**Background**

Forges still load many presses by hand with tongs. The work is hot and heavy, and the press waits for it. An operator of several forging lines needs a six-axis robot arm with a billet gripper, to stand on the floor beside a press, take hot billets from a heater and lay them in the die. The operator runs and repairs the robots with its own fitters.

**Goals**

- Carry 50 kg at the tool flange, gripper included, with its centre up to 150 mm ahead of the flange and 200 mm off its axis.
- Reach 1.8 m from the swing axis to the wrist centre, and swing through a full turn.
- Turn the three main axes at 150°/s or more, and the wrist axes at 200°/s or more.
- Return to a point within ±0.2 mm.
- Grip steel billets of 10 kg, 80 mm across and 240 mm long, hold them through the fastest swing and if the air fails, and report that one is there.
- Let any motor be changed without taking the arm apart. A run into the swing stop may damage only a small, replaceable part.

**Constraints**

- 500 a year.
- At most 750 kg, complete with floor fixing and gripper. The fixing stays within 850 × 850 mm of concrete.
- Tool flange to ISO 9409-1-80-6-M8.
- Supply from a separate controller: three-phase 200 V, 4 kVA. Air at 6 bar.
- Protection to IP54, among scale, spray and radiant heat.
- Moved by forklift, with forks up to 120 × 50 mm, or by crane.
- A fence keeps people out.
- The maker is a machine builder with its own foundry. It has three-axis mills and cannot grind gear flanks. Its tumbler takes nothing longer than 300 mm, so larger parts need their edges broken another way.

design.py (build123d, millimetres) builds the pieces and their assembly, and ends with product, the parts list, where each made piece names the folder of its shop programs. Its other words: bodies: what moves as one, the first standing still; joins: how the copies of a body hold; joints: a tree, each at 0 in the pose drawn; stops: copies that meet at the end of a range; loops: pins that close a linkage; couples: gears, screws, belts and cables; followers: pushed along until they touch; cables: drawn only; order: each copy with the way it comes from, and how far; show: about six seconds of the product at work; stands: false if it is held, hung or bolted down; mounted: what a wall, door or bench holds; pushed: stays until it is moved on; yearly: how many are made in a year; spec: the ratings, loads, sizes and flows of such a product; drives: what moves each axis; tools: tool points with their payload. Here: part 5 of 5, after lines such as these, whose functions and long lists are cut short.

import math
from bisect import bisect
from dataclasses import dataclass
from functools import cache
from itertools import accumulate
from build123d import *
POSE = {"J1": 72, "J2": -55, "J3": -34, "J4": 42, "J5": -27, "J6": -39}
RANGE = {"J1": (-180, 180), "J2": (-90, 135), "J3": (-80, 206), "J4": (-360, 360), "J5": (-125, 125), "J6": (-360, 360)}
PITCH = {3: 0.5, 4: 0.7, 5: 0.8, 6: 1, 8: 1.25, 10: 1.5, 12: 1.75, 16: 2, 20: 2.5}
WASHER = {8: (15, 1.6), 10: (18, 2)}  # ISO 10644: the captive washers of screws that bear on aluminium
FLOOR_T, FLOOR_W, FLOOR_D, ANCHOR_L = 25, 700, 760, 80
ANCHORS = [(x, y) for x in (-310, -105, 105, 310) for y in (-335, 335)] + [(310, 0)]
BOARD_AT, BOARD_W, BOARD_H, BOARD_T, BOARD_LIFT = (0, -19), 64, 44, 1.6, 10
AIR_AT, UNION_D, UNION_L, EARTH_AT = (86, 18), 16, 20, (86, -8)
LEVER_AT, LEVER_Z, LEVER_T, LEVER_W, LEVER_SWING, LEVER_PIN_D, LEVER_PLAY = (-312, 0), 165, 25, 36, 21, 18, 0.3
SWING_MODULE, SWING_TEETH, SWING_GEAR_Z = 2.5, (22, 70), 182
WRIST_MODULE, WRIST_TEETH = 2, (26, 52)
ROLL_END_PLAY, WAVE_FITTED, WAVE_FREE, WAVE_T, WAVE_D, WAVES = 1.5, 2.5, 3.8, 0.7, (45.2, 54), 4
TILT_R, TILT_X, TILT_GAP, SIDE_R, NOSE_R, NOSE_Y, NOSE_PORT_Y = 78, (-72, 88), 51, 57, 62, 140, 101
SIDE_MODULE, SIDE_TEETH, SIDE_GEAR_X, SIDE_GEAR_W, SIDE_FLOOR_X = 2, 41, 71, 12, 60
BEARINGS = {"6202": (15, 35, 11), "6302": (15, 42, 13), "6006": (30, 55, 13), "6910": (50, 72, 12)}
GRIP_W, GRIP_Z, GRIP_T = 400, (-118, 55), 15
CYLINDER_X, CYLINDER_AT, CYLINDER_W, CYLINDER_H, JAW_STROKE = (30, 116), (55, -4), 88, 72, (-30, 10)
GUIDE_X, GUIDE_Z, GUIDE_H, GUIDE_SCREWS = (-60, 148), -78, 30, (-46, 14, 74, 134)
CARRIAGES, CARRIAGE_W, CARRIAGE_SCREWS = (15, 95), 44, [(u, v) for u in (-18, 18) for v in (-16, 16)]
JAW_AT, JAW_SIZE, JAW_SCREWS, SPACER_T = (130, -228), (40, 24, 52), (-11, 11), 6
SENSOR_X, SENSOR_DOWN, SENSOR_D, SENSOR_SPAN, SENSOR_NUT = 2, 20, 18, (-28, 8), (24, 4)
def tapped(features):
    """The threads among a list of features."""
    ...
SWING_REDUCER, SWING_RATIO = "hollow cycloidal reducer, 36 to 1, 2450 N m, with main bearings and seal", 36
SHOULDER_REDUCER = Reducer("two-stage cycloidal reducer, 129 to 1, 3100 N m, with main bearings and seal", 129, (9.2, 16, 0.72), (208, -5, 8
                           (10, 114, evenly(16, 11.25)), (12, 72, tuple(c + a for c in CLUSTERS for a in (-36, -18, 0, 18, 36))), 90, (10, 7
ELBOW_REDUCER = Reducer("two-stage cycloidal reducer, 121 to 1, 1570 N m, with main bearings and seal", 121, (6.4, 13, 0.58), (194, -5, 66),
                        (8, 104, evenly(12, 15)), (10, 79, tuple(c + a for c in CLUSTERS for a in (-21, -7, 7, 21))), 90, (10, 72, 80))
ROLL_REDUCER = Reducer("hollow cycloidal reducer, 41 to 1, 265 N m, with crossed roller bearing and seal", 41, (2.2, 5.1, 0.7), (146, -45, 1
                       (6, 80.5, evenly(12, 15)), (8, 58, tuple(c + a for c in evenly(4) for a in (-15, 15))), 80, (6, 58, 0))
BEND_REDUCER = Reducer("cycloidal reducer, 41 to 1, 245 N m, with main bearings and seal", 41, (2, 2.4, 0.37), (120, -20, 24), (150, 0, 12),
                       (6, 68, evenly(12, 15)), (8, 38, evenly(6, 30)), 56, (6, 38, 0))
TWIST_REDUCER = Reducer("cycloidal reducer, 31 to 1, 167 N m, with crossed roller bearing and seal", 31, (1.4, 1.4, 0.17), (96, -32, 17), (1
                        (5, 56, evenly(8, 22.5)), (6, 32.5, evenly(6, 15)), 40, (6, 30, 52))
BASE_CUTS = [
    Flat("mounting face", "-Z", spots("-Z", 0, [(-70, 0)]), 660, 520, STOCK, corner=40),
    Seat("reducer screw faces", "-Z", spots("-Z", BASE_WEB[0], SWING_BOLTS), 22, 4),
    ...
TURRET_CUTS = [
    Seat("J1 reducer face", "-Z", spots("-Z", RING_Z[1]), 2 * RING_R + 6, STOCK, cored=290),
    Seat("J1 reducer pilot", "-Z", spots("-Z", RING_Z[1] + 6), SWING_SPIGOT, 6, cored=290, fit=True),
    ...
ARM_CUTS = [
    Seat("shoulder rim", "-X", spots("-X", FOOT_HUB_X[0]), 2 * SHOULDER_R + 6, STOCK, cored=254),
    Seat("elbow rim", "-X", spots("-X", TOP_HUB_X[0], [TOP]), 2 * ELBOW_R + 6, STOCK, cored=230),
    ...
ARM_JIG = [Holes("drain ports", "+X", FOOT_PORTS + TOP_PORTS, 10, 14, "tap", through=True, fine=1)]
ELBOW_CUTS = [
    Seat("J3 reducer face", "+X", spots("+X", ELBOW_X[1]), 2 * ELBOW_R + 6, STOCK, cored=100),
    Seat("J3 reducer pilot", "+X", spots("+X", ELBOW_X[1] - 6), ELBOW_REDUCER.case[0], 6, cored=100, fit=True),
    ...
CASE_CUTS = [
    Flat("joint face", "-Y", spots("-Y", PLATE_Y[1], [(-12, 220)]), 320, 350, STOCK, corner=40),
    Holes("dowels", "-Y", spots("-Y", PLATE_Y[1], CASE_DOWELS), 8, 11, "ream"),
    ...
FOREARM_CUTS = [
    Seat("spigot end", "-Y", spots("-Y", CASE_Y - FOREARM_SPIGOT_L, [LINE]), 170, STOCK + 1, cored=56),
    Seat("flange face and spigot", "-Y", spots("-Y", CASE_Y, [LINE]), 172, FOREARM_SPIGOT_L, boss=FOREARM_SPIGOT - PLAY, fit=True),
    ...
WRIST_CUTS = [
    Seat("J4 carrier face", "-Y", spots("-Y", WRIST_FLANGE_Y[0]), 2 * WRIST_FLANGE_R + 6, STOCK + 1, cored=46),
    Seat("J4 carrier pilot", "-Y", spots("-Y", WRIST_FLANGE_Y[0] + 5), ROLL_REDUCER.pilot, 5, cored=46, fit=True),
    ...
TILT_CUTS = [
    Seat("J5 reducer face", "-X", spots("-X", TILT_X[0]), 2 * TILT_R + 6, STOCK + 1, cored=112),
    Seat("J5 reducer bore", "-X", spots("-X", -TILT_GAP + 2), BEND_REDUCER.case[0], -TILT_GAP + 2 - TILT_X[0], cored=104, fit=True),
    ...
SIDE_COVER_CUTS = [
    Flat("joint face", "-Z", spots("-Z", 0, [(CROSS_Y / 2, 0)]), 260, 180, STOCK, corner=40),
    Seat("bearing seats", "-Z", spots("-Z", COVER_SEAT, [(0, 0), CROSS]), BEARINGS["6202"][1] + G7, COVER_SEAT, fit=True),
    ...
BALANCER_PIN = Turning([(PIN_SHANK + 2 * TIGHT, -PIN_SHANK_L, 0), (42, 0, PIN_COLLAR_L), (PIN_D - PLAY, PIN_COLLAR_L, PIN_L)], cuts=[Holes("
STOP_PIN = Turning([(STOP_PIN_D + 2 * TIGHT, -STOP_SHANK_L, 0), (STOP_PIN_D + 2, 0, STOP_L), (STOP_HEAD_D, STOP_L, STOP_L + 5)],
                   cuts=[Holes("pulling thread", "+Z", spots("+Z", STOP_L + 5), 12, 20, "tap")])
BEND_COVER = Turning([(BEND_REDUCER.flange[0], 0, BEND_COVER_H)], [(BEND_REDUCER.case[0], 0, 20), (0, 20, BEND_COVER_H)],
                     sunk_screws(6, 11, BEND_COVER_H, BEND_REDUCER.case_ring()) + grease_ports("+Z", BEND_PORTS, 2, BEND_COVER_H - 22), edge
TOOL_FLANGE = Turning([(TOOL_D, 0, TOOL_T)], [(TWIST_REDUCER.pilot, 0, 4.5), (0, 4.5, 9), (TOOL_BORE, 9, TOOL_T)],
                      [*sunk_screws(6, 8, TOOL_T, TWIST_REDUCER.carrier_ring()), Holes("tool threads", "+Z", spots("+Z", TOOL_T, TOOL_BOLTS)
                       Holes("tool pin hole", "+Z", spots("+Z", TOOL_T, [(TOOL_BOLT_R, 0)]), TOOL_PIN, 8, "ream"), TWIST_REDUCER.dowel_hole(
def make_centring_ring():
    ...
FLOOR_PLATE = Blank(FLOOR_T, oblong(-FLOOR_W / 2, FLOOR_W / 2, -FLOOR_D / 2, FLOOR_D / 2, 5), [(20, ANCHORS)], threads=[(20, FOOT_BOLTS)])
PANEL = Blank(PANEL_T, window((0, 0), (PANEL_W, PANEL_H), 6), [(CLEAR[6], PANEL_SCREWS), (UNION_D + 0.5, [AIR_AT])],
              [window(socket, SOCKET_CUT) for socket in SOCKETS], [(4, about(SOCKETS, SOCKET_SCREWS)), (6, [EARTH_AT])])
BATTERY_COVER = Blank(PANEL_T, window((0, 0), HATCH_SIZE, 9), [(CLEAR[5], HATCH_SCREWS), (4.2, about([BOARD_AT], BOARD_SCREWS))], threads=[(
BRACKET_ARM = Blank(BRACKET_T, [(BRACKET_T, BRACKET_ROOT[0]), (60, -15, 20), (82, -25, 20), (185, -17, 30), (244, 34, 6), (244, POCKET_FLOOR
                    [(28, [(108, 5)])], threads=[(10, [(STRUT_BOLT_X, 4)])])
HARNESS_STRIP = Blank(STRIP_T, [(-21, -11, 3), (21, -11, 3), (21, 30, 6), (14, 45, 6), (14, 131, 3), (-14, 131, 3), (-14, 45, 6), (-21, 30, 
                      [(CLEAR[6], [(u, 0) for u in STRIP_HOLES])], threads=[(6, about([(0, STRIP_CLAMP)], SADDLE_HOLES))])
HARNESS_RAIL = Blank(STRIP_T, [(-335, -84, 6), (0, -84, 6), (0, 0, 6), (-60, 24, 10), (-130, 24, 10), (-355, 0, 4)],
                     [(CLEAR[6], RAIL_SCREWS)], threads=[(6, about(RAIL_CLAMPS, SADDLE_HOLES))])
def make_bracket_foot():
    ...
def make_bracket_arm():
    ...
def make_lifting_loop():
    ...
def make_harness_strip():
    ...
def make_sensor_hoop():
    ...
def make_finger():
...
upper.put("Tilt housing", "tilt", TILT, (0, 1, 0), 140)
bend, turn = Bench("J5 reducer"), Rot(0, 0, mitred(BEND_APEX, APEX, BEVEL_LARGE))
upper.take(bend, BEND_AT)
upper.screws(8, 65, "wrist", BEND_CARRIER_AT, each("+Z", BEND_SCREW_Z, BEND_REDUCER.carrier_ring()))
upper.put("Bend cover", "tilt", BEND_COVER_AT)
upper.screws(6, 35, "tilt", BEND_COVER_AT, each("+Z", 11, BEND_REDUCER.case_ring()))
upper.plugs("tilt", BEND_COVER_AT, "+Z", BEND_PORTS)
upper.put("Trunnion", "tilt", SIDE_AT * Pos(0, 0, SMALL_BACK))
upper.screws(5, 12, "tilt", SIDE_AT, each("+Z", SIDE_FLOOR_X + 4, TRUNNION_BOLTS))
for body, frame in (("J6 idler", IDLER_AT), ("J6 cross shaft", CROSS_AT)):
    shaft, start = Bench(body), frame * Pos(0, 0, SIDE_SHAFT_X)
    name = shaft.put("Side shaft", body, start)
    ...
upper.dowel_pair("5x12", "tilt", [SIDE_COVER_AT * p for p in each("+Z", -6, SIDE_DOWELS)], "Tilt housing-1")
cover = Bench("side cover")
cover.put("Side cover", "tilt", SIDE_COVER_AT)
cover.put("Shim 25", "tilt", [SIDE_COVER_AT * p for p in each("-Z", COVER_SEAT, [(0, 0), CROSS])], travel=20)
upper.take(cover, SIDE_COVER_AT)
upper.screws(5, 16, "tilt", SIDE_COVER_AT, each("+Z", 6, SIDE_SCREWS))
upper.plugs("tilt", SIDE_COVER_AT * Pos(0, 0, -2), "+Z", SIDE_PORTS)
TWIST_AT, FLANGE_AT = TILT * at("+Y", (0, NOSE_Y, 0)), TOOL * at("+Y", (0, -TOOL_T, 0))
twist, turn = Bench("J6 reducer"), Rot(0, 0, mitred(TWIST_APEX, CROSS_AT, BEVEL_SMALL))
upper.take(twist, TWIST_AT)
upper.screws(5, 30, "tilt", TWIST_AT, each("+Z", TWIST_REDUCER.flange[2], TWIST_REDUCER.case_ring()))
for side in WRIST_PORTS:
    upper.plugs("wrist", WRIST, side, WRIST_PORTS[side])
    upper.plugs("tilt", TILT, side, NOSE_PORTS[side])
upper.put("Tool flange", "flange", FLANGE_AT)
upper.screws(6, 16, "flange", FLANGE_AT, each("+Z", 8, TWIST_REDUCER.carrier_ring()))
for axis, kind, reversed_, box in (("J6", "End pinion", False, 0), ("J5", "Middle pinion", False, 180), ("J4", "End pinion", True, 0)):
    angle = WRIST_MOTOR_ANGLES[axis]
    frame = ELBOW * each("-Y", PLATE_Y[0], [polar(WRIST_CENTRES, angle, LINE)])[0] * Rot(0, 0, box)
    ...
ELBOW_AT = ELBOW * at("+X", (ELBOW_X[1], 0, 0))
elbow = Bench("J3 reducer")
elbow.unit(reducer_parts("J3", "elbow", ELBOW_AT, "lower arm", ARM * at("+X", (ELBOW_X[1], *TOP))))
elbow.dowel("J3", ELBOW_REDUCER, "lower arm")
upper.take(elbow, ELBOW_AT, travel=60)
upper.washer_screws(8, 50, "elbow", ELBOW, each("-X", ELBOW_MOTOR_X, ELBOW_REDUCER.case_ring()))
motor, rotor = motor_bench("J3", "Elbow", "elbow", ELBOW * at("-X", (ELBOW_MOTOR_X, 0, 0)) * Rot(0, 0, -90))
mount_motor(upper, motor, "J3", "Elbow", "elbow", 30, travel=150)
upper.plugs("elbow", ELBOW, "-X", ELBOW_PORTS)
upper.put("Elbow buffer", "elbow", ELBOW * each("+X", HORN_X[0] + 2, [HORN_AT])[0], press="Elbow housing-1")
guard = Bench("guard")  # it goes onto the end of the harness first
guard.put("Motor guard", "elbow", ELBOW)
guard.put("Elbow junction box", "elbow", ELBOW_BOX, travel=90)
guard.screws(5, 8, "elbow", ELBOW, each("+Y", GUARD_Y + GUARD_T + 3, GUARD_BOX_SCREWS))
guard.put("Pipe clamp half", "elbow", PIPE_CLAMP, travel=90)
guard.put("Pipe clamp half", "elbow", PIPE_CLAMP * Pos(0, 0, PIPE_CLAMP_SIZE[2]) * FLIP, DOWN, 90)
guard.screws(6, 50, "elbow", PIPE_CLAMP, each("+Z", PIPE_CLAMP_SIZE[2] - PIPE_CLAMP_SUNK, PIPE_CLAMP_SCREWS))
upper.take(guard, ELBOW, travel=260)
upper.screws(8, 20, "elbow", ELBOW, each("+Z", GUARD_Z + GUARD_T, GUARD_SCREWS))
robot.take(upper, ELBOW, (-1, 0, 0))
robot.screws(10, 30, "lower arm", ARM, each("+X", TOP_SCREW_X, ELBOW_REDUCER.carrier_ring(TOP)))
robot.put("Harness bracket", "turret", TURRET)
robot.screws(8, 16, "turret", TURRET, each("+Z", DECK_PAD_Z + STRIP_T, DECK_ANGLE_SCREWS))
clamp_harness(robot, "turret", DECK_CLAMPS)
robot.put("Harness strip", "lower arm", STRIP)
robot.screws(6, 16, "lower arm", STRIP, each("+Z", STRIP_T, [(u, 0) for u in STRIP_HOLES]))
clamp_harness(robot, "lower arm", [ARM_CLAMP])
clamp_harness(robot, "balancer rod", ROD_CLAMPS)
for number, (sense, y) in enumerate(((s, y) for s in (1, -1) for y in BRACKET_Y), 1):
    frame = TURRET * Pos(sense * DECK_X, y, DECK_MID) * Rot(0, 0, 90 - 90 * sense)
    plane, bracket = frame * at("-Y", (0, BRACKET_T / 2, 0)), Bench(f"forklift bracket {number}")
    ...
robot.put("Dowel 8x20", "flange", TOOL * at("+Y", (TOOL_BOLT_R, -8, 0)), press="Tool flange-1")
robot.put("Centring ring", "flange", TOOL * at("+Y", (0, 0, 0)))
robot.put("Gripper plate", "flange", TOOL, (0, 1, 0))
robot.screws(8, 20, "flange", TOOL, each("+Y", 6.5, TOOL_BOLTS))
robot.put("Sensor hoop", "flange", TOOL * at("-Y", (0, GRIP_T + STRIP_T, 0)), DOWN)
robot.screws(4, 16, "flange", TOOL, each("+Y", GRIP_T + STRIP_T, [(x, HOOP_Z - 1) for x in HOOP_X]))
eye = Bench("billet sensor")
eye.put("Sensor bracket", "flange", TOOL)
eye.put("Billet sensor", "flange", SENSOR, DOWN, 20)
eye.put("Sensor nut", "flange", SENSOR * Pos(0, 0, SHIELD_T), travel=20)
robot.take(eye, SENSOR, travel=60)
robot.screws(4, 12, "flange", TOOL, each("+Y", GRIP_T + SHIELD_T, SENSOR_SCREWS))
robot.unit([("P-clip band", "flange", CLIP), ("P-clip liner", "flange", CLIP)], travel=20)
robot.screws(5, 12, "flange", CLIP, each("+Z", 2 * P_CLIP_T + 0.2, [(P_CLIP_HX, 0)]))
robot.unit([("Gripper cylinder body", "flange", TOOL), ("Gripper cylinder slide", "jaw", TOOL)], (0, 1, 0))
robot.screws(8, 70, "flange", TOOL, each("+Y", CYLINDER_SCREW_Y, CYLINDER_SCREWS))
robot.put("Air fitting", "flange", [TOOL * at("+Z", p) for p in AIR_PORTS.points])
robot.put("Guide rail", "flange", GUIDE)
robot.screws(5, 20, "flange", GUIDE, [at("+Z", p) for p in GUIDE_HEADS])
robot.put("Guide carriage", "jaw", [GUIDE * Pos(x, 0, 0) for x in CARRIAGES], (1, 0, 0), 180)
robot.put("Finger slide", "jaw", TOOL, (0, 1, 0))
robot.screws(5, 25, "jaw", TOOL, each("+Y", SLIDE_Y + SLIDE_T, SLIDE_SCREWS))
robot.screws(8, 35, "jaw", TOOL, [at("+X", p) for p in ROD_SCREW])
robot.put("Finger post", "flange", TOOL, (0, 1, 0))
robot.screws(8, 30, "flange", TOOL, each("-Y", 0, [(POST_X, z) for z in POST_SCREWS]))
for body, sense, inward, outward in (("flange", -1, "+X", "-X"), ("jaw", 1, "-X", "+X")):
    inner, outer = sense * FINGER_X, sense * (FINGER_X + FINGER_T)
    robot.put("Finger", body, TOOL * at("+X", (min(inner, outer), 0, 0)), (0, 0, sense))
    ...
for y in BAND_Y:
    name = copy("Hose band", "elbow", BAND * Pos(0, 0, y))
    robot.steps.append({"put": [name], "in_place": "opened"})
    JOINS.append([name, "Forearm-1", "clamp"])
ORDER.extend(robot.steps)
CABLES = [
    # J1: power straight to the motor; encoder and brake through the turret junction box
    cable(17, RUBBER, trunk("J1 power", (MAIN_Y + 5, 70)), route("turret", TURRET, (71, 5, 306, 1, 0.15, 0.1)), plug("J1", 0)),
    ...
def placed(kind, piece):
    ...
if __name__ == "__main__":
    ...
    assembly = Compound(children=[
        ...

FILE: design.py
        *placed("Harness bracket", make_harness_bracket()),  # Harness bracket
        *placed("Saddle clamp", make_saddle()),  # Saddle clamp
        *placed("Saddle liner", make_saddle_liner()),  # Saddle liner
        *placed("Pipe clamp half", make_pipe_clamp_half()),  # Pipe clamp half
        *placed("Harness strip", make_harness_strip()),  # Harness strip
        *placed("Bracket arm", make_bracket_arm()),  # Bracket arm
        *placed("Bracket foot", make_bracket_foot()),  # Bracket foot
        *placed("Fork pocket", make_fork_pocket()),  # Fork pocket
        *placed("Lifting loop", make_lifting_loop()),  # Lifting loop
        *placed("Strut bolt", make_hexagon(16, 6.4, 0, (10, 16))),  # Strut bolt
        *placed("Centring ring", make_centring_ring()),  # Centring ring
        *placed("Gripper plate", make_gripper_plate()),  # Gripper plate
        *placed("Sensor hoop", make_sensor_hoop()),  # Sensor hoop
        *placed("Billet sensor", make_sensor()),  # Billet sensor
        *placed("Sensor bracket", make_sensor_bracket()),  # Sensor bracket
        *placed("Sensor nut", make_hexagon(*SENSOR_NUT, SENSOR_D)),  # Sensor nut
        *placed("P-clip band", make_p_clip_band()),  # P-clip band
        *placed("P-clip liner", make_p_clip_liner()),  # P-clip liner
        *placed("Gripper cylinder body", make_cylinder_body()),  # Gripper cylinder body
        *placed("Gripper cylinder slide", make_cylinder_slide()),  # Gripper cylinder slide
        *placed("Air fitting", make_air_fitting()),  # Air fitting
        *placed("Guide rail", make_guide_rail()),  # Guide rail
        *placed("Guide carriage", make_guide_carriage()),  # Guide carriage
        *placed("Finger slide", make_finger_slide()),  # Finger slide
        *placed("Finger post", make_finger_post()),  # Finger post
        *placed("Finger", make_finger()),  # Finger
        *placed("Ceramic spacer", make_ring(16, 6.4, 0, SPACER_T)),  # Ceramic spacer
        *placed("Jaw", make_jaw()),  # Jaw
        *placed("Hose band", make_hose_band()),  # Hose band
        *placed("Screw M3x6", make_screw(3, 6)),  # Screw M3x6
        *placed("Screw M4x8", make_screw(4, 8)),  # Screw M4x8
        *placed("Screw M4x12", make_screw(4, 12)),  # Screw M4x12
        *placed("Screw M4x16", make_screw(4, 16)),  # Screw M4x16
        *placed("Screw M5x8", make_screw(5, 8)),  # Screw M5x8
        *placed("Screw M5x10", make_screw(5, 10)),  # Screw M5x10
        *placed("Screw M5x12", make_screw(5, 12)),  # Screw M5x12
        *placed("Screw M5x16", make_screw(5, 16)),  # Screw M5x16
        *placed("Screw M5x20", make_screw(5, 20)),  # Screw M5x20
        *placed("Screw M5x25", make_screw(5, 25)),  # Screw M5x25
        *placed("Screw M5x30", make_screw(5, 30)),  # Screw M5x30
        *placed("Screw M6x8", make_screw(6, 8)),  # Screw M6x8
        *placed("Screw M6x12", make_screw(6, 12)),  # Screw M6x12
        *placed("Screw M6x16", make_screw(6, 16)),  # Screw M6x16
        *placed("Screw M6x20", make_screw(6, 20)),  # Screw M6x20
        *placed("Screw M6x25", make_screw(6, 25)),  # Screw M6x25
        *placed("Screw M6x30", make_screw(6, 30)),  # Screw M6x30
        *placed("Screw M6x35", make_screw(6, 35)),  # Screw M6x35
        *placed("Screw M6x50", make_screw(6, 50)),  # Screw M6x50
        *placed("Screw M8x16", make_screw(8, 16)),  # Screw M8x16
        *placed("Screw M8x20", make_screw(8, 20)),  # Screw M8x20
        *placed("Screw M8x30", make_screw(8, 30)),  # Screw M8x30
        *placed("Screw M8x35", make_screw(8, 35)),  # Screw M8x35
        *placed("Screw M8x65", make_screw(8, 65)),  # Screw M8x65
        *placed("Screw M8x70", make_screw(8, 70)),  # Screw M8x70
        *placed("Screw M10x30", make_screw(10, 30)),  # Screw M10x30
        *placed("Screw M10x35", make_screw(10, 35)),  # Screw M10x35
        *placed("Screw M10x50", make_screw(10, 50)),  # Screw M10x50
        *placed("Screw M12x35", make_screw(12, 35)),  # Screw M12x35
        *placed("Screw M12x40", make_screw(12, 40)),  # Screw M12x40
        *placed("Screw M12x50", make_screw(12, 50)),  # Screw M12x50
        *placed("Screw M20x50", make_screw(20, 50)),  # Screw M20x50
        *placed("Washer screw M8x30", make_washer_screw(8, 30)),  # Washer screw M8x30
        *placed("Washer screw M8x50", make_washer_screw(8, 50)),  # Washer screw M8x50
        *placed("Washer screw M10x35", make_washer_screw(10, 35)),  # Washer screw M10x35
        *placed("Washer screw M10x70", make_washer_screw(10, 70)),  # Washer screw M10x70
    ])


# ================================================================ the product
BLUE, YELLOW, BLACK = "#2a62b4 paint", "#c08a2e paint", "black paint"
IRON, ALUMINIUM, BAR, PLATE = "ductile iron", "aluminium A356", "aluminium 6061-T6", "mild steel S235"
GEAR_STEEL, SHAFT_STEEL, STRONG_PLATE, STAINLESS = "case-hardening steel 16MnCr5", "alloy steel 42CrMo4", "structural steel S355", "stainless steel 304"
MADE = {  # material, finish, machined features
    "Floor plate": (PLATE, "#8d8b88 paint", FLOOR_PLATE.cuts),
    "Base": ("cast iron", BLUE, BASE_CUTS),
    "Connector panel": (PLATE, "zinc steel", PANEL.cuts),
    "Battery cover": (PLATE, "zinc steel", BATTERY_COVER.cuts),
    "Battery board": ("FR4", "green", []),
    "Turret": (IRON, BLUE, TURRET_CUTS),
    "Cable tube": ("steel C45", "bright steel", []),
    "Lower arm": (IRON, BLUE, ARM_CUTS + ARM_JIG),
    "Balancer pin": (SHAFT_STEEL, "blackened steel", BALANCER_PIN.cuts),
    "Stop pin": (SHAFT_STEEL, "blackened steel", STOP_PIN.cuts),
    "Stop lever": (STRONG_PLATE, "blackened steel", []),
    "Lever pin": (SHAFT_STEEL, "blackened steel", []),
    "Stop dog": (SHAFT_STEEL, "blackened steel", []),
    "Balancer cap": (BAR, BLUE, []),
    "End washer": (PLATE, "zinc steel", []),
    "Elbow housing": (ALUMINIUM, BLUE, ELBOW_CUTS),
    "Gear case": (ALUMINIUM, BLUE, CASE_CUTS),
    "Forearm": (ALUMINIUM, BLUE, FOREARM_CUTS),
    "Wrist body": (ALUMINIUM, BLUE, WRIST_CUTS),
    "Tilt housing": (ALUMINIUM, BLUE, TILT_CUTS),
    "Side cover": (ALUMINIUM, BLUE, SIDE_COVER_CUTS),
    "Bend cover": (BAR, BLUE, BEND_COVER.cuts),
    "Trunnion": ("steel C45", "bright steel", []),
    "Tool flange": (SHAFT_STEEL, "blackened steel", TOOL_FLANGE.cuts),
    **{kind: (GEAR_STEEL, "grey steel", []) for kind in ("Swing pinion", "Swing wheel", "End pinion", "Middle pinion", "J4 wheel", "J5 wheel", "J6 wheel", "Side gear")},
    **{kind: (SHAFT_STEEL, "bright steel", []) for kind in ("J4 shaft", "J5 shaft", "J6 shaft", "Side shaft")},
    "Motor guard": (PLATE, BLACK, MOTOR_GUARD.cuts),
    "Harness bracket": (PLATE, BLACK, HARNESS_BRACKET.cuts),
    "Harness strip": (PLATE, BLACK, HARNESS_STRIP.cuts),
    "Harness rail": (PLATE, BLACK, HARNESS_RAIL.cuts),
    "Bracket arm": (STRONG_PLATE, YELLOW, BRACKET_ARM.cuts),
    "Bracket foot": (STRONG_PLATE, YELLOW, []),
    **{kind: (PLATE, YELLOW, []) for kind in ("Fork pocket", "Lifting loop")},
    "Gripper plate": (BAR, "aluminium", GRIP_CUTS),
    "Finger post": (BAR, "aluminium", POST_CUTS),
    "Finger slide": (BAR, "aluminium", SLIDE_CUTS),
    "Finger": (BAR, "aluminium", []),
    "Sensor hoop": (PLATE, "zinc steel", []),
    "Sensor bracket": (STAINLESS, "stainless steel", []),
    "Centring ring": ("steel C45", "blackened steel", []),
    "Jaw": (SHAFT_STEEL, "blackened steel", JAW_CUTS),
}


def bought(name, material, finish, grams, threads=()):
    return {"bought": name, "material": material, "finish": finish, "grams": round(grams, 1), **({"threads": list(threads)} if threads else {})}


def stud(d, pitch, length):
    return [{"male": True, "d": d, "pitch": pitch, "from": [0, 0, 0], "to": [0, 0, -length]}]


def motor_pieces(size, m):
    bearing = ("bearing steel", "ground steel", 4 * m.shaft)
    parts = {"frame": ("aluminium", BLACK, 280 * m.kg, tapped(m.sockets)), "stator": ("electrical steel", "copper", 370 * m.kg),
             "rotor": ("steel", "bright steel", 220 * m.kg, tapped([rotor_thread(m)])), "brake": ("steel", "grey steel", 100 * m.kg),
             "encoder": ("FR4", "green plastic", 60), "seal": ("rubber FKM", "black rubber", 6), "front bearing": bearing, "rear bearing": bearing}
    return {f"{size} motor {part}": bought(m.name, *data) for part, data in parts.items()}


def reducer_pieces(axis, name, kg, case=(), carrier=(), hub=()):
    parts = {"case": ("alloy steel", BLUE, 1000 * kg[0], tapped(case)), "carrier": ("alloy steel", "grey steel", 1000 * kg[1], tapped(carrier)),
             "input": ("alloy steel", "ground steel", 1000 * kg[2], tapped(hub)), "seal": ("rubber FKM", "black rubber", 70 if axis == "J1" else 10)}
    return {f"{axis} reducer {part}": bought(name, *data) for part, data in parts.items()}


REDUCERS = {"J2": SHOULDER_REDUCER, "J3": ELBOW_REDUCER, "J4": ROLL_REDUCER, "J5": BEND_REDUCER, "J6": TWIST_REDUCER}
BALANCER = "nitrogen gas balancer with shroud and bushed eyes, rod 36, stroke 278, 7000 N"
CYLINDER = "block air cylinder, bore 50, stroke 40, 6 bar, with pilot check valves"
SADDLE = "two-hole saddle clamp DIN 1597, 36 mm, rubber-lined"
P_CLIP = "P-clip 16 mm, band 12 wide, rubber-lined steel, M5"
LINEAR_GUIDE = "profile rail linear guide, size 20, rail 208 long with two ball carriages of 17.8 kN"
NEEDLE_BEARING = "drawn cup needle bearing HK1812, 18 x 24 x 12"
PIECES = {kind: {"folder": kind.lower().replace(" ", "_"), "material": material, "finish": finish, **({"threads": tapped(cuts)} if tapped(cuts) else {})}
          for kind, (material, finish, cuts) in MADE.items()}
PIECES |= reducer_pieces("J1", SWING_REDUCER, (25, 20.5, 4.5), carrier=SWING_CARRIER_CUTS, hub=SWING_INPUT_CUTS)
for axis, r in REDUCERS.items():
    PIECES |= reducer_pieces(axis, r.name, r.kg, case_holes(r), carrier_holes(r))
for size, m in MOTORS.items():
    PIECES |= motor_pieces(size, m)
PAINTED_OVER = ("Screw M10x30", "Screw M12x35", "Screw M12x50")  # the screws of the three main joints

PIECES |= {kind: {"bought": "ISO4762 " + kind.split()[1], "finish": BLUE if kind in PAINTED_OVER else "blackened steel"} for kind in PLACES if kind.startswith("Screw")}
PIECES |= {kind: {"bought": "ISO2338 " + kind.split()[1]} for kind in PLACES if kind.startswith("Dowel")}
PIECES |= {f"Diamond dowel {d}x{length}": bought(f"diamond locating pin {d} x {length}, hardened, press-fit shank m6, relieved head f7", "steel", "ground steel", grams)
           for d, length, grams in ((5, 12, 1.4), (6, 12, 2), (8, 20, 6), (10, 20, 9.3))}
PIECES |= {f"Washer screw M{size}x{length}": bought(f"socket head screw with captive washer ISO 10644 M{size}x{length}, class 12.9", "steel", "blackened steel", grams,
                                                   stud(size, PITCH[size], length - WASHER[size][1]))
           for size, length, grams in ((8, 30, 20), (8, 50, 28), (10, 35, 37), (10, 70, 59))}
PIECES |= {kind: {"bought": "deep groove ball bearing {} 2RS, {} x {} x {}".format(kind.split()[1], *BEARINGS[kind.split()[1]]),
                  "material": "bearing steel", "finish": "ground steel"} for kind in PLACES if kind.startswith("Bearing")}
PIECES |= {
    "Anchor stud": {"bought": f"ROD M16x{ANCHOR_L}"}, "Nut M16": {"bought": "ISO4032 M16"}, "Washer M16": {"bought": "ISO7089 M16"}, "Washer M20": {"bought": "ISO7089 M20"},
    "Strut bolt": {"bought": "ISO4017 M10x16"}, "Standoff": {"bought": f"STANDOFF M3x{BOARD_LIFT}"},
    "Key": bought("parallel key DIN6885 A 5 x 5 x 16, steel C45", "steel C45", "bright steel", 2.9),
    "Pinion washer": bought("large washer ISO 7094, 6.6 x 22 x 2", "steel", "zinc steel", 5.4),
    "Needle bearing cup": bought(NEEDLE_BEARING, "case-hardened sheet steel", "bright steel", 7.2),
    "Needle bearing cage": bought(NEEDLE_BEARING, "bearing steel 100Cr6 needles in a steel cage", "ground steel", 5.8),
    "Shim 15": bought("shim ring DIN 988 15x21x1", "steel", "bright steel", 1.3),
    "Shim 25": bought("shim ring DIN 988 25x35x0.5", "steel", "bright steel", 1.8),
    "Shim 30": bought("shim ring DIN 988 30x42x1", "steel", "bright steel", 5.3),
    "Thrust cage": bought("needle roller thrust cage AXK 3047, 30 x 47 x 2", "bearing steel", "ground steel", 9),
    "Ceramic spacer": bought("insulating spacer of steatite, 6.4 x 16 x 6", "ceramic", "white", 2.7),
    "Nut M6": {"bought": "ISO4032 M6"},
    "Ring terminal": bought("bare ring terminal 6 mm2, M6", "copper, tinned", "tin", 2.1),
    "Set screw": {"bought": "ISO4026 M4x4"},
    "Harness grommet": bought("split multi-hole sealing grommet, 54 across, IP54", "rubber NBR", "black rubber", 19),
    "Guard bush": bought("push-in conduit end bush, 54 across", "nylon PA6", "black plastic", 6),
    "Harness clamp": bought("split strain relief bar for seven cables, 176 x 30 x 16", "nylon PA6", "black plastic", 75),
    "Cable tube seal": bought("rotary shaft seal 60 x 80 x 8, type A, FKM", "rubber FKM", "black rubber", 38),
    "J4 shaft seal": bought("rotary shaft seal 50 x 68 x 8, type A, FKM", "rubber FKM", "black rubber", 26),
    "Trunnion seal": bought("rotary shaft seal 50 x 72 x 7, type A, FKM", "rubber FKM", "black rubber", 28),
    "Wave spring": bought(f"wave spring washer with gap, 45.2 x 54 x {WAVE_T}, free height {WAVE_FREE}, 260 N at {WAVE_FITTED}", "spring steel", "blackened steel", 3.5) | {"flexible": True},
    "Grease plug": bought("screw plug DIN908 M10x1, steel, hexagon socket 5, with sealing patch", "steel", "zinc steel", 7.3, stud(10, 1, 8)),
    "Stop buffer": bought("buffer sleeve 41 x 70 x 60, polyurethane 95 Shore A", "polyurethane rubber", "black rubber", 180),
    "Elbow buffer": bought("buffer sleeve 49 x 70 x 42, polyurethane 90 Shore A", "polyurethane rubber", "black rubber", 101),
    **{kind: bought("straight mitre gear of a lapped pair, module {}, {} teeth".format(*sizes[0]), "hardened steel", "ground steel", grams, tapped([hub_thread(*sizes)]))
       for (kind, sizes), grams in zip(BEVELS.items(), (290, 140, 60))},
    "Balancer barrel": bought(BALANCER, "steel", BLUE, 8500), "Balancer rod": bought(BALANCER, "steel", BLUE, 9500, tapped(ROD_CUTS)),
    "Gripper cylinder body": bought(CYLINDER, "aluminium", "aluminium", 1080, tapped([AIR_PORTS])), "Gripper cylinder slide": bought(CYLINDER, "steel", "bright steel", 400, tapped([ROD_THREAD])),
    "Guide rail": bought(LINEAR_GUIDE, "hardened steel", "ground steel", 460), "Guide carriage": bought(LINEAR_GUIDE, "hardened steel", "ground steel", 300, tapped([CARRIAGE_THREADS])),
    "Billet sensor": bought("infrared hot metal sensor 24 V, nose M18x1, head and lead for 180 C", "stainless steel", "dark grey paint", 70,
                            [{"male": True, "d": SENSOR_D, "pitch": 1, "from": [0, 0, 0], "to": [0, 0, SENSOR_SPAN[1]]}]),
    "Sensor nut": bought("thin sensor nut M18x1, hexagon 24, 4 thick", "stainless steel", "stainless steel", 8,
                         [{"male": False, "d": SENSOR_D, "pitch": 1, "from": [0, 0, 0], "to": [0, 0, SENSOR_NUT[1]]}]),
    "Saddle clamp": bought(SADDLE, "steel", "zinc steel", 34), "Saddle liner": bought(SADDLE, "rubber EPDM", "black rubber", 7),
    "Pipe clamp half": bought("half of a pipe clamp DIN 3015-1, group 5, 35 mm", "aluminium", BLACK, 110),
    "Hose band": bought("worm-drive band clip DIN 3017, 110 to 130, with a 26 mm hose eye", "stainless steel", "stainless steel", 55) | {"flexible": True},
    "Motor plug": bought("keyed circular servo plug M17 with coupling nut, 630 V 15 A", "zinc", "black plastic", 35, stud(14, 1, 7)),
    "Power plug": bought("keyed circular servo plug M23 with coupling nut, 630 V 30 A", "zinc", "black plastic", 95, stud(14, 1, 7)),
    "Angled power plug": bought("keyed circular right-angle plug MIL-DTL-5015, shell 28, with coupling nut, 500 V 80 A", "aluminium", "black plastic", 210, stud(32, 1, 7)),
    "Main power socket": bought("heavy-duty bulkhead connector, size 16 B, 6 contacts and earth, 400 V 80 A", "aluminium", "grey paint", 260),
    "Arm power socket": bought("heavy-duty bulkhead connector, size 16 B, 12 contacts and earth, 400 V 40 A", "aluminium", "grey paint", 260),
    "Panel socket": bought("heavy-duty bulkhead connector, size 16 B, 72 contacts and earth, 250 V 10 A", "aluminium", "grey paint", 260),
    "Air fitting": bought("push-in pneumatic fitting G1/8, 8 mm tube, straight, 10 bar", "brass", "nickel", 16.7, stud(PORT_D, PORT_PITCH, 6)),
    "Bulkhead union": bought("push-in bulkhead union M16x1, 8 mm tube, 10 bar", "brass", "nickel", 42, stud(UNION_D, 1, UNION_L)),
    "Panel nut": bought("thin panel nut M16x1, hexagon 19, 2.5 thick, brass", "brass", "nickel", 2.4, [{"male": False, "d": UNION_D, "pitch": 1, "from": [0, 0, 0], "to": [0, 0, 2.5]}]),
    "P-clip band": bought(P_CLIP, "zinc steel", "zinc steel", 6.8), "P-clip liner": bought(P_CLIP, "rubber", "black rubber", 1.7) | {"flexible": True},
    "Battery pack": bought("encoder battery pack, two protected lithium thionyl chloride cells 3.6 V, with plugs", "plastic", "black plastic", 48),
    "Turret junction box": bought("harness junction box with keyed plugs and glands, 80 x 54 x 72", "aluminium", BLACK, 450),
    "Elbow junction box": bought("harness junction box with keyed 40 A plugs, inlet conduit gland M40, outlet glands, push-in fittings and 5/2 valve 24 V, 104 x 64 x 58", "aluminium", BLACK, 720),
}


def hinge(name, on_body, moves, frame, axis=UP, where=(0, 0, 0)):
    joint = {"name": name, "type": "hinge", "on": on_body, "moves": moves, "at": point(frame, *where), "axis": heading(frame, *axis)}
    return joint | ({"range": [end - POSE[name] for end in RANGE[name]]} if name in RANGE else {})


def couple(follows, drive, ratio, follower, driver, unit=False):
    return {"follows": follows, "drive": drive, "ratio": ratio, "between": [follower, driver], **({"unit": True} if unit else {})}


def drive(axis, rated, peak, speed, **more):
    return {"joint": axis, "by": MOTOR_BY[axis], "rated": rated, "peak": peak, "speed": speed, "brake": True, **more}


def posed(seconds, *angles, jaw=0):
    return {"move": {**{axis: angle - POSE[axis] for axis, angle in zip(POSE, angles)}, "jaw": jaw}, "seconds": seconds}


SPUR = -WRIST_TEETH[1] / WRIST_TEETH[0]
BALANCER_TRAVEL = [BARREL_ROOM[0] - PISTON_AT[0] - BALANCER_L, BARREL_ROOM[1] - PISTON_AT[1] - BALANCER_L]

product = {
    "name": "Six-axis press tending robot, 50 kg",
    "yearly": 500,
    "pieces": PIECES,
    "bodies": BODIES,
    "joins": JOINS,
    # The controller ends each axis's range, and a fence keeps people out. J1, J2 and J3 meet their mechanical stops a degree or two further on.
    # The ranges are the bare robot's; near the ends of J5 the controller keeps the gripper off the forearm.
    "joints": [
        hinge("J1", "base", "turret", TURRET, where=(0, 0, 130)),
        hinge("J2", "turret", "lower arm", ARM, (-1, 0, 0)),
        hinge("J3", "lower arm", "elbow", ELBOW_AT, where=(0, 0, 30)),
        hinge("J4", "elbow", "wrist", ROLL_AT),
        hinge("J5", "wrist", "tilt", TILT, (1, 0, 0)),
        hinge("J6", "tilt", "flange", TWIST_AT),
        {"name": "jaw", "type": "slide", "on": "flange", "moves": "jaw", "at": point(TOOL, sum(CARRIAGES) / 2, GRIP_T + 12, GUIDE_Z), "axis": heading(TOOL, 1, 0, 0), "range": list(JAW_STROKE)},
        hinge("balancer swing", "turret", "balancer barrel", BARREL),
        hinge("stop lever", "base", "stop lever", LEVER, where=(0, 0, LEVER_T / 2)) | {"range": [-LEVER_SWING, LEVER_SWING]},
        {"name": "balancer stroke", "type": "slide", "on": "balancer barrel", "moves": "balancer rod", "at": point(BARREL, 300, 0, 0), "axis": heading(BARREL, 1, 0, 0), "range": BALANCER_TRAVEL},
        hinge("J1 input", "turret", "J1 input", TURRET, where=(0, 0, 130)),
        *(hinge(f"{axis} rotor", "turret" if axis in ("J1", "J2") else "elbow", f"{axis} rotor", MOTOR_AT[axis], where=(0, 0, 60)) for axis in POSE),
        *(hinge(f"{axis} shaft", "elbow", f"{axis} shaft", frame, where=(0, 0, 20)) for axis, frame in SHAFT_AT.items()),
        hinge("J5 input", "tilt", "J5 input", TILT, (1, 0, 0), (TILT_X[0], 0, 0)),
        hinge("J6 idler", "tilt", "J6 idler", IDLER_AT, where=(0, 0, SIDE_GEAR_X)),
        hinge("J6 cross shaft", "tilt", "J6 cross shaft", CROSS_AT, where=(0, 0, SIDE_GEAR_X)),
        hinge("J6 input", "tilt", "J6 input", TWIST_AT),
    ],
    "loops": [{"between": ["balancer rod", "lower arm"], "at": point(ROD), "axis": [1, 0, 0]}],
    "stops": [*({"joint": "jaw", "at": end, "between": ["Gripper cylinder slide-1", "Gripper cylinder body-1"]} for end in JAW_STROKE),
              *({"joint": "stop lever", "at": end, "between": ["Stop lever-1", "Base-1"]} for end in (-LEVER_SWING, LEVER_SWING))],
    "followers": [{"joint": "stop lever", "between": ["Stop lever-1", "Stop dog-1"], "pushed": True}],
    # Each ratio holds with the other axes at rest. J4 also drags the J5 and J6 trains round, and J5 the J6 train, which the controller offsets
    "couples": [
        couple("J1 input", "J1", SWING_RATIO, "J1 reducer input-1", "J1 reducer carrier-1", unit=True),
        couple("J1 rotor", "J1 input", -SWING_TEETH[1] / SWING_TEETH[0], "Swing pinion-1", "Swing wheel-1"),
        couple("J2 rotor", "J2", SHOULDER_REDUCER.ratio, "J2 reducer input-1", "J2 reducer carrier-1", unit=True),
        couple("J3 rotor", "J3", ELBOW_REDUCER.ratio, "J3 reducer input-1", "J3 reducer carrier-1", unit=True),
        couple("J4 shaft", "J4", ROLL_REDUCER.ratio, "J4 reducer input-1", "J4 reducer carrier-1", unit=True),
        couple("J4 rotor", "J4 shaft", -SPUR, "End pinion-2", "J4 wheel-1"),
        couple("J5 input", "J5", -BEND_REDUCER.ratio - 1, "J5 reducer input-1", "J5 reducer carrier-1", unit=True),
        couple("J5 shaft", "J5 input", -BEND_REDUCER.ratio / (BEND_REDUCER.ratio + 1), "J5 bevel pinion-1", "J5 bevel wheel-1"),  # less the tilt of the case
        couple("J5 rotor", "J5 shaft", -SPUR, "Middle pinion-1", "J5 wheel-1"),
        couple("J6 input", "J6", TWIST_REDUCER.ratio, "J6 reducer input-1", "J6 reducer carrier-1", unit=True),
        couple("J6 cross shaft", "J6 input", -1, "J6 bevel gear-3", "J6 bevel gear-4"),
        couple("J6 idler", "J6 cross shaft", -1, "Side gear-1", "Side gear-2"),
        couple("J6 shaft", "J6 idler", 1, "J6 bevel gear-1", "J6 bevel gear-2"),
        couple("J6 rotor", "J6 shaft", -SPUR, "End pinion-1", "J6 wheel-1"),
    ],
    "drives": [
        drive("J1", 2400, 6000, 150), drive("J2", 2900, 7300, 178), drive("J3", 1350, 3450, 178),  # J1's amplifier caps its speed, for the stop lever's sake
        drive("J4", 245, 660, 250), drive("J5", 235, 610, 250, **{"with": "J4"}), drive("J6", 165, 410, 360, **{"with": "J5"}),  # J6 with J4 too
        {"joint": "jaw", "by": ["Gripper cylinder body-1", "Gripper cylinder slide-1"], "rated": 900, "peak": 1020, "speed": 200},
    ],
    "tools": [{"on": "Tool flange-1", "at": point(TOOL), "payload_kg": 50}],
    # Rails, all from the controller through the three panel sockets:
    #   motor power, 3 x 200 V from six servo amplifiers, fused there; earth from the stud on the panel, and in each motor's lead
    #     J1 and J2, 30 A (peak 76): main power socket, six 80 A contacts; 4 x 6 mm2 each; 80 A plugs
    #     J3, 15 A (39), and J4 to J6, 7 A (21): arm power socket, twelve 40 A contacts; one trunk of 4 x 2.5 and 9 x 1.5 mm2; 80 A plug on J3, 30 A plugs on the others
    #   brakes, 24 V 5 A from the brake board: signal socket, one pair in each motor's signal lead; the two-channel stop circuit cuts motor power and brakes
    #   encoders, 5 V 1 A and a serial pair each from the amplifiers: signal socket; 3.6 V back-up from the battery pack through the battery board
    #   user I/O, 24 V 1 A: the gripper valve in the elbow junction box and the billet sensor; air, 6 bar, from the inlet on the panel
    # J1's signal lead goes through the turret junction box, its power and J2's leads straight to the motors; the sleeved harness takes the rest to the elbow junction box.
    # Two cables and the air hose run on inside the sleeve, and are drawn only up to its mouth
    "cables": CABLES,
    "order": ORDER,
    "show": [
        posed(1.6, 110, 20, -20, 0, 40, 0, jaw=JAW_STROKE[1]),
        posed(0.4, 110, 20, -20, 0, 40, 0, jaw=JAW_STROKE[0]),
        posed(1.2, 40, -25, -30, 0, 5, 0, jaw=JAW_STROKE[0]),
        posed(1.3, 0, 40, 15, 0, 25, 90, jaw=JAW_STROKE[0]),
        posed(0.4, 0, 40, 15, 0, 25, 90, jaw=JAW_STROKE[1]),
        posed(1.6, *POSE.values()),
    ],
    "stands": False,
    "mounted": ["Floor plate-1", *(f"Anchor stud-{k + 1}" for k in range(len(ANCHORS)))],  # the studs go on 125 into the concrete, in resin; they are drawn to the floor only
    "spec": {"grams": 677000, "volts": 200, "watts": 4000, "ip": 54, "mates": [["Tool flange-1", "PCD 80"]]},
}
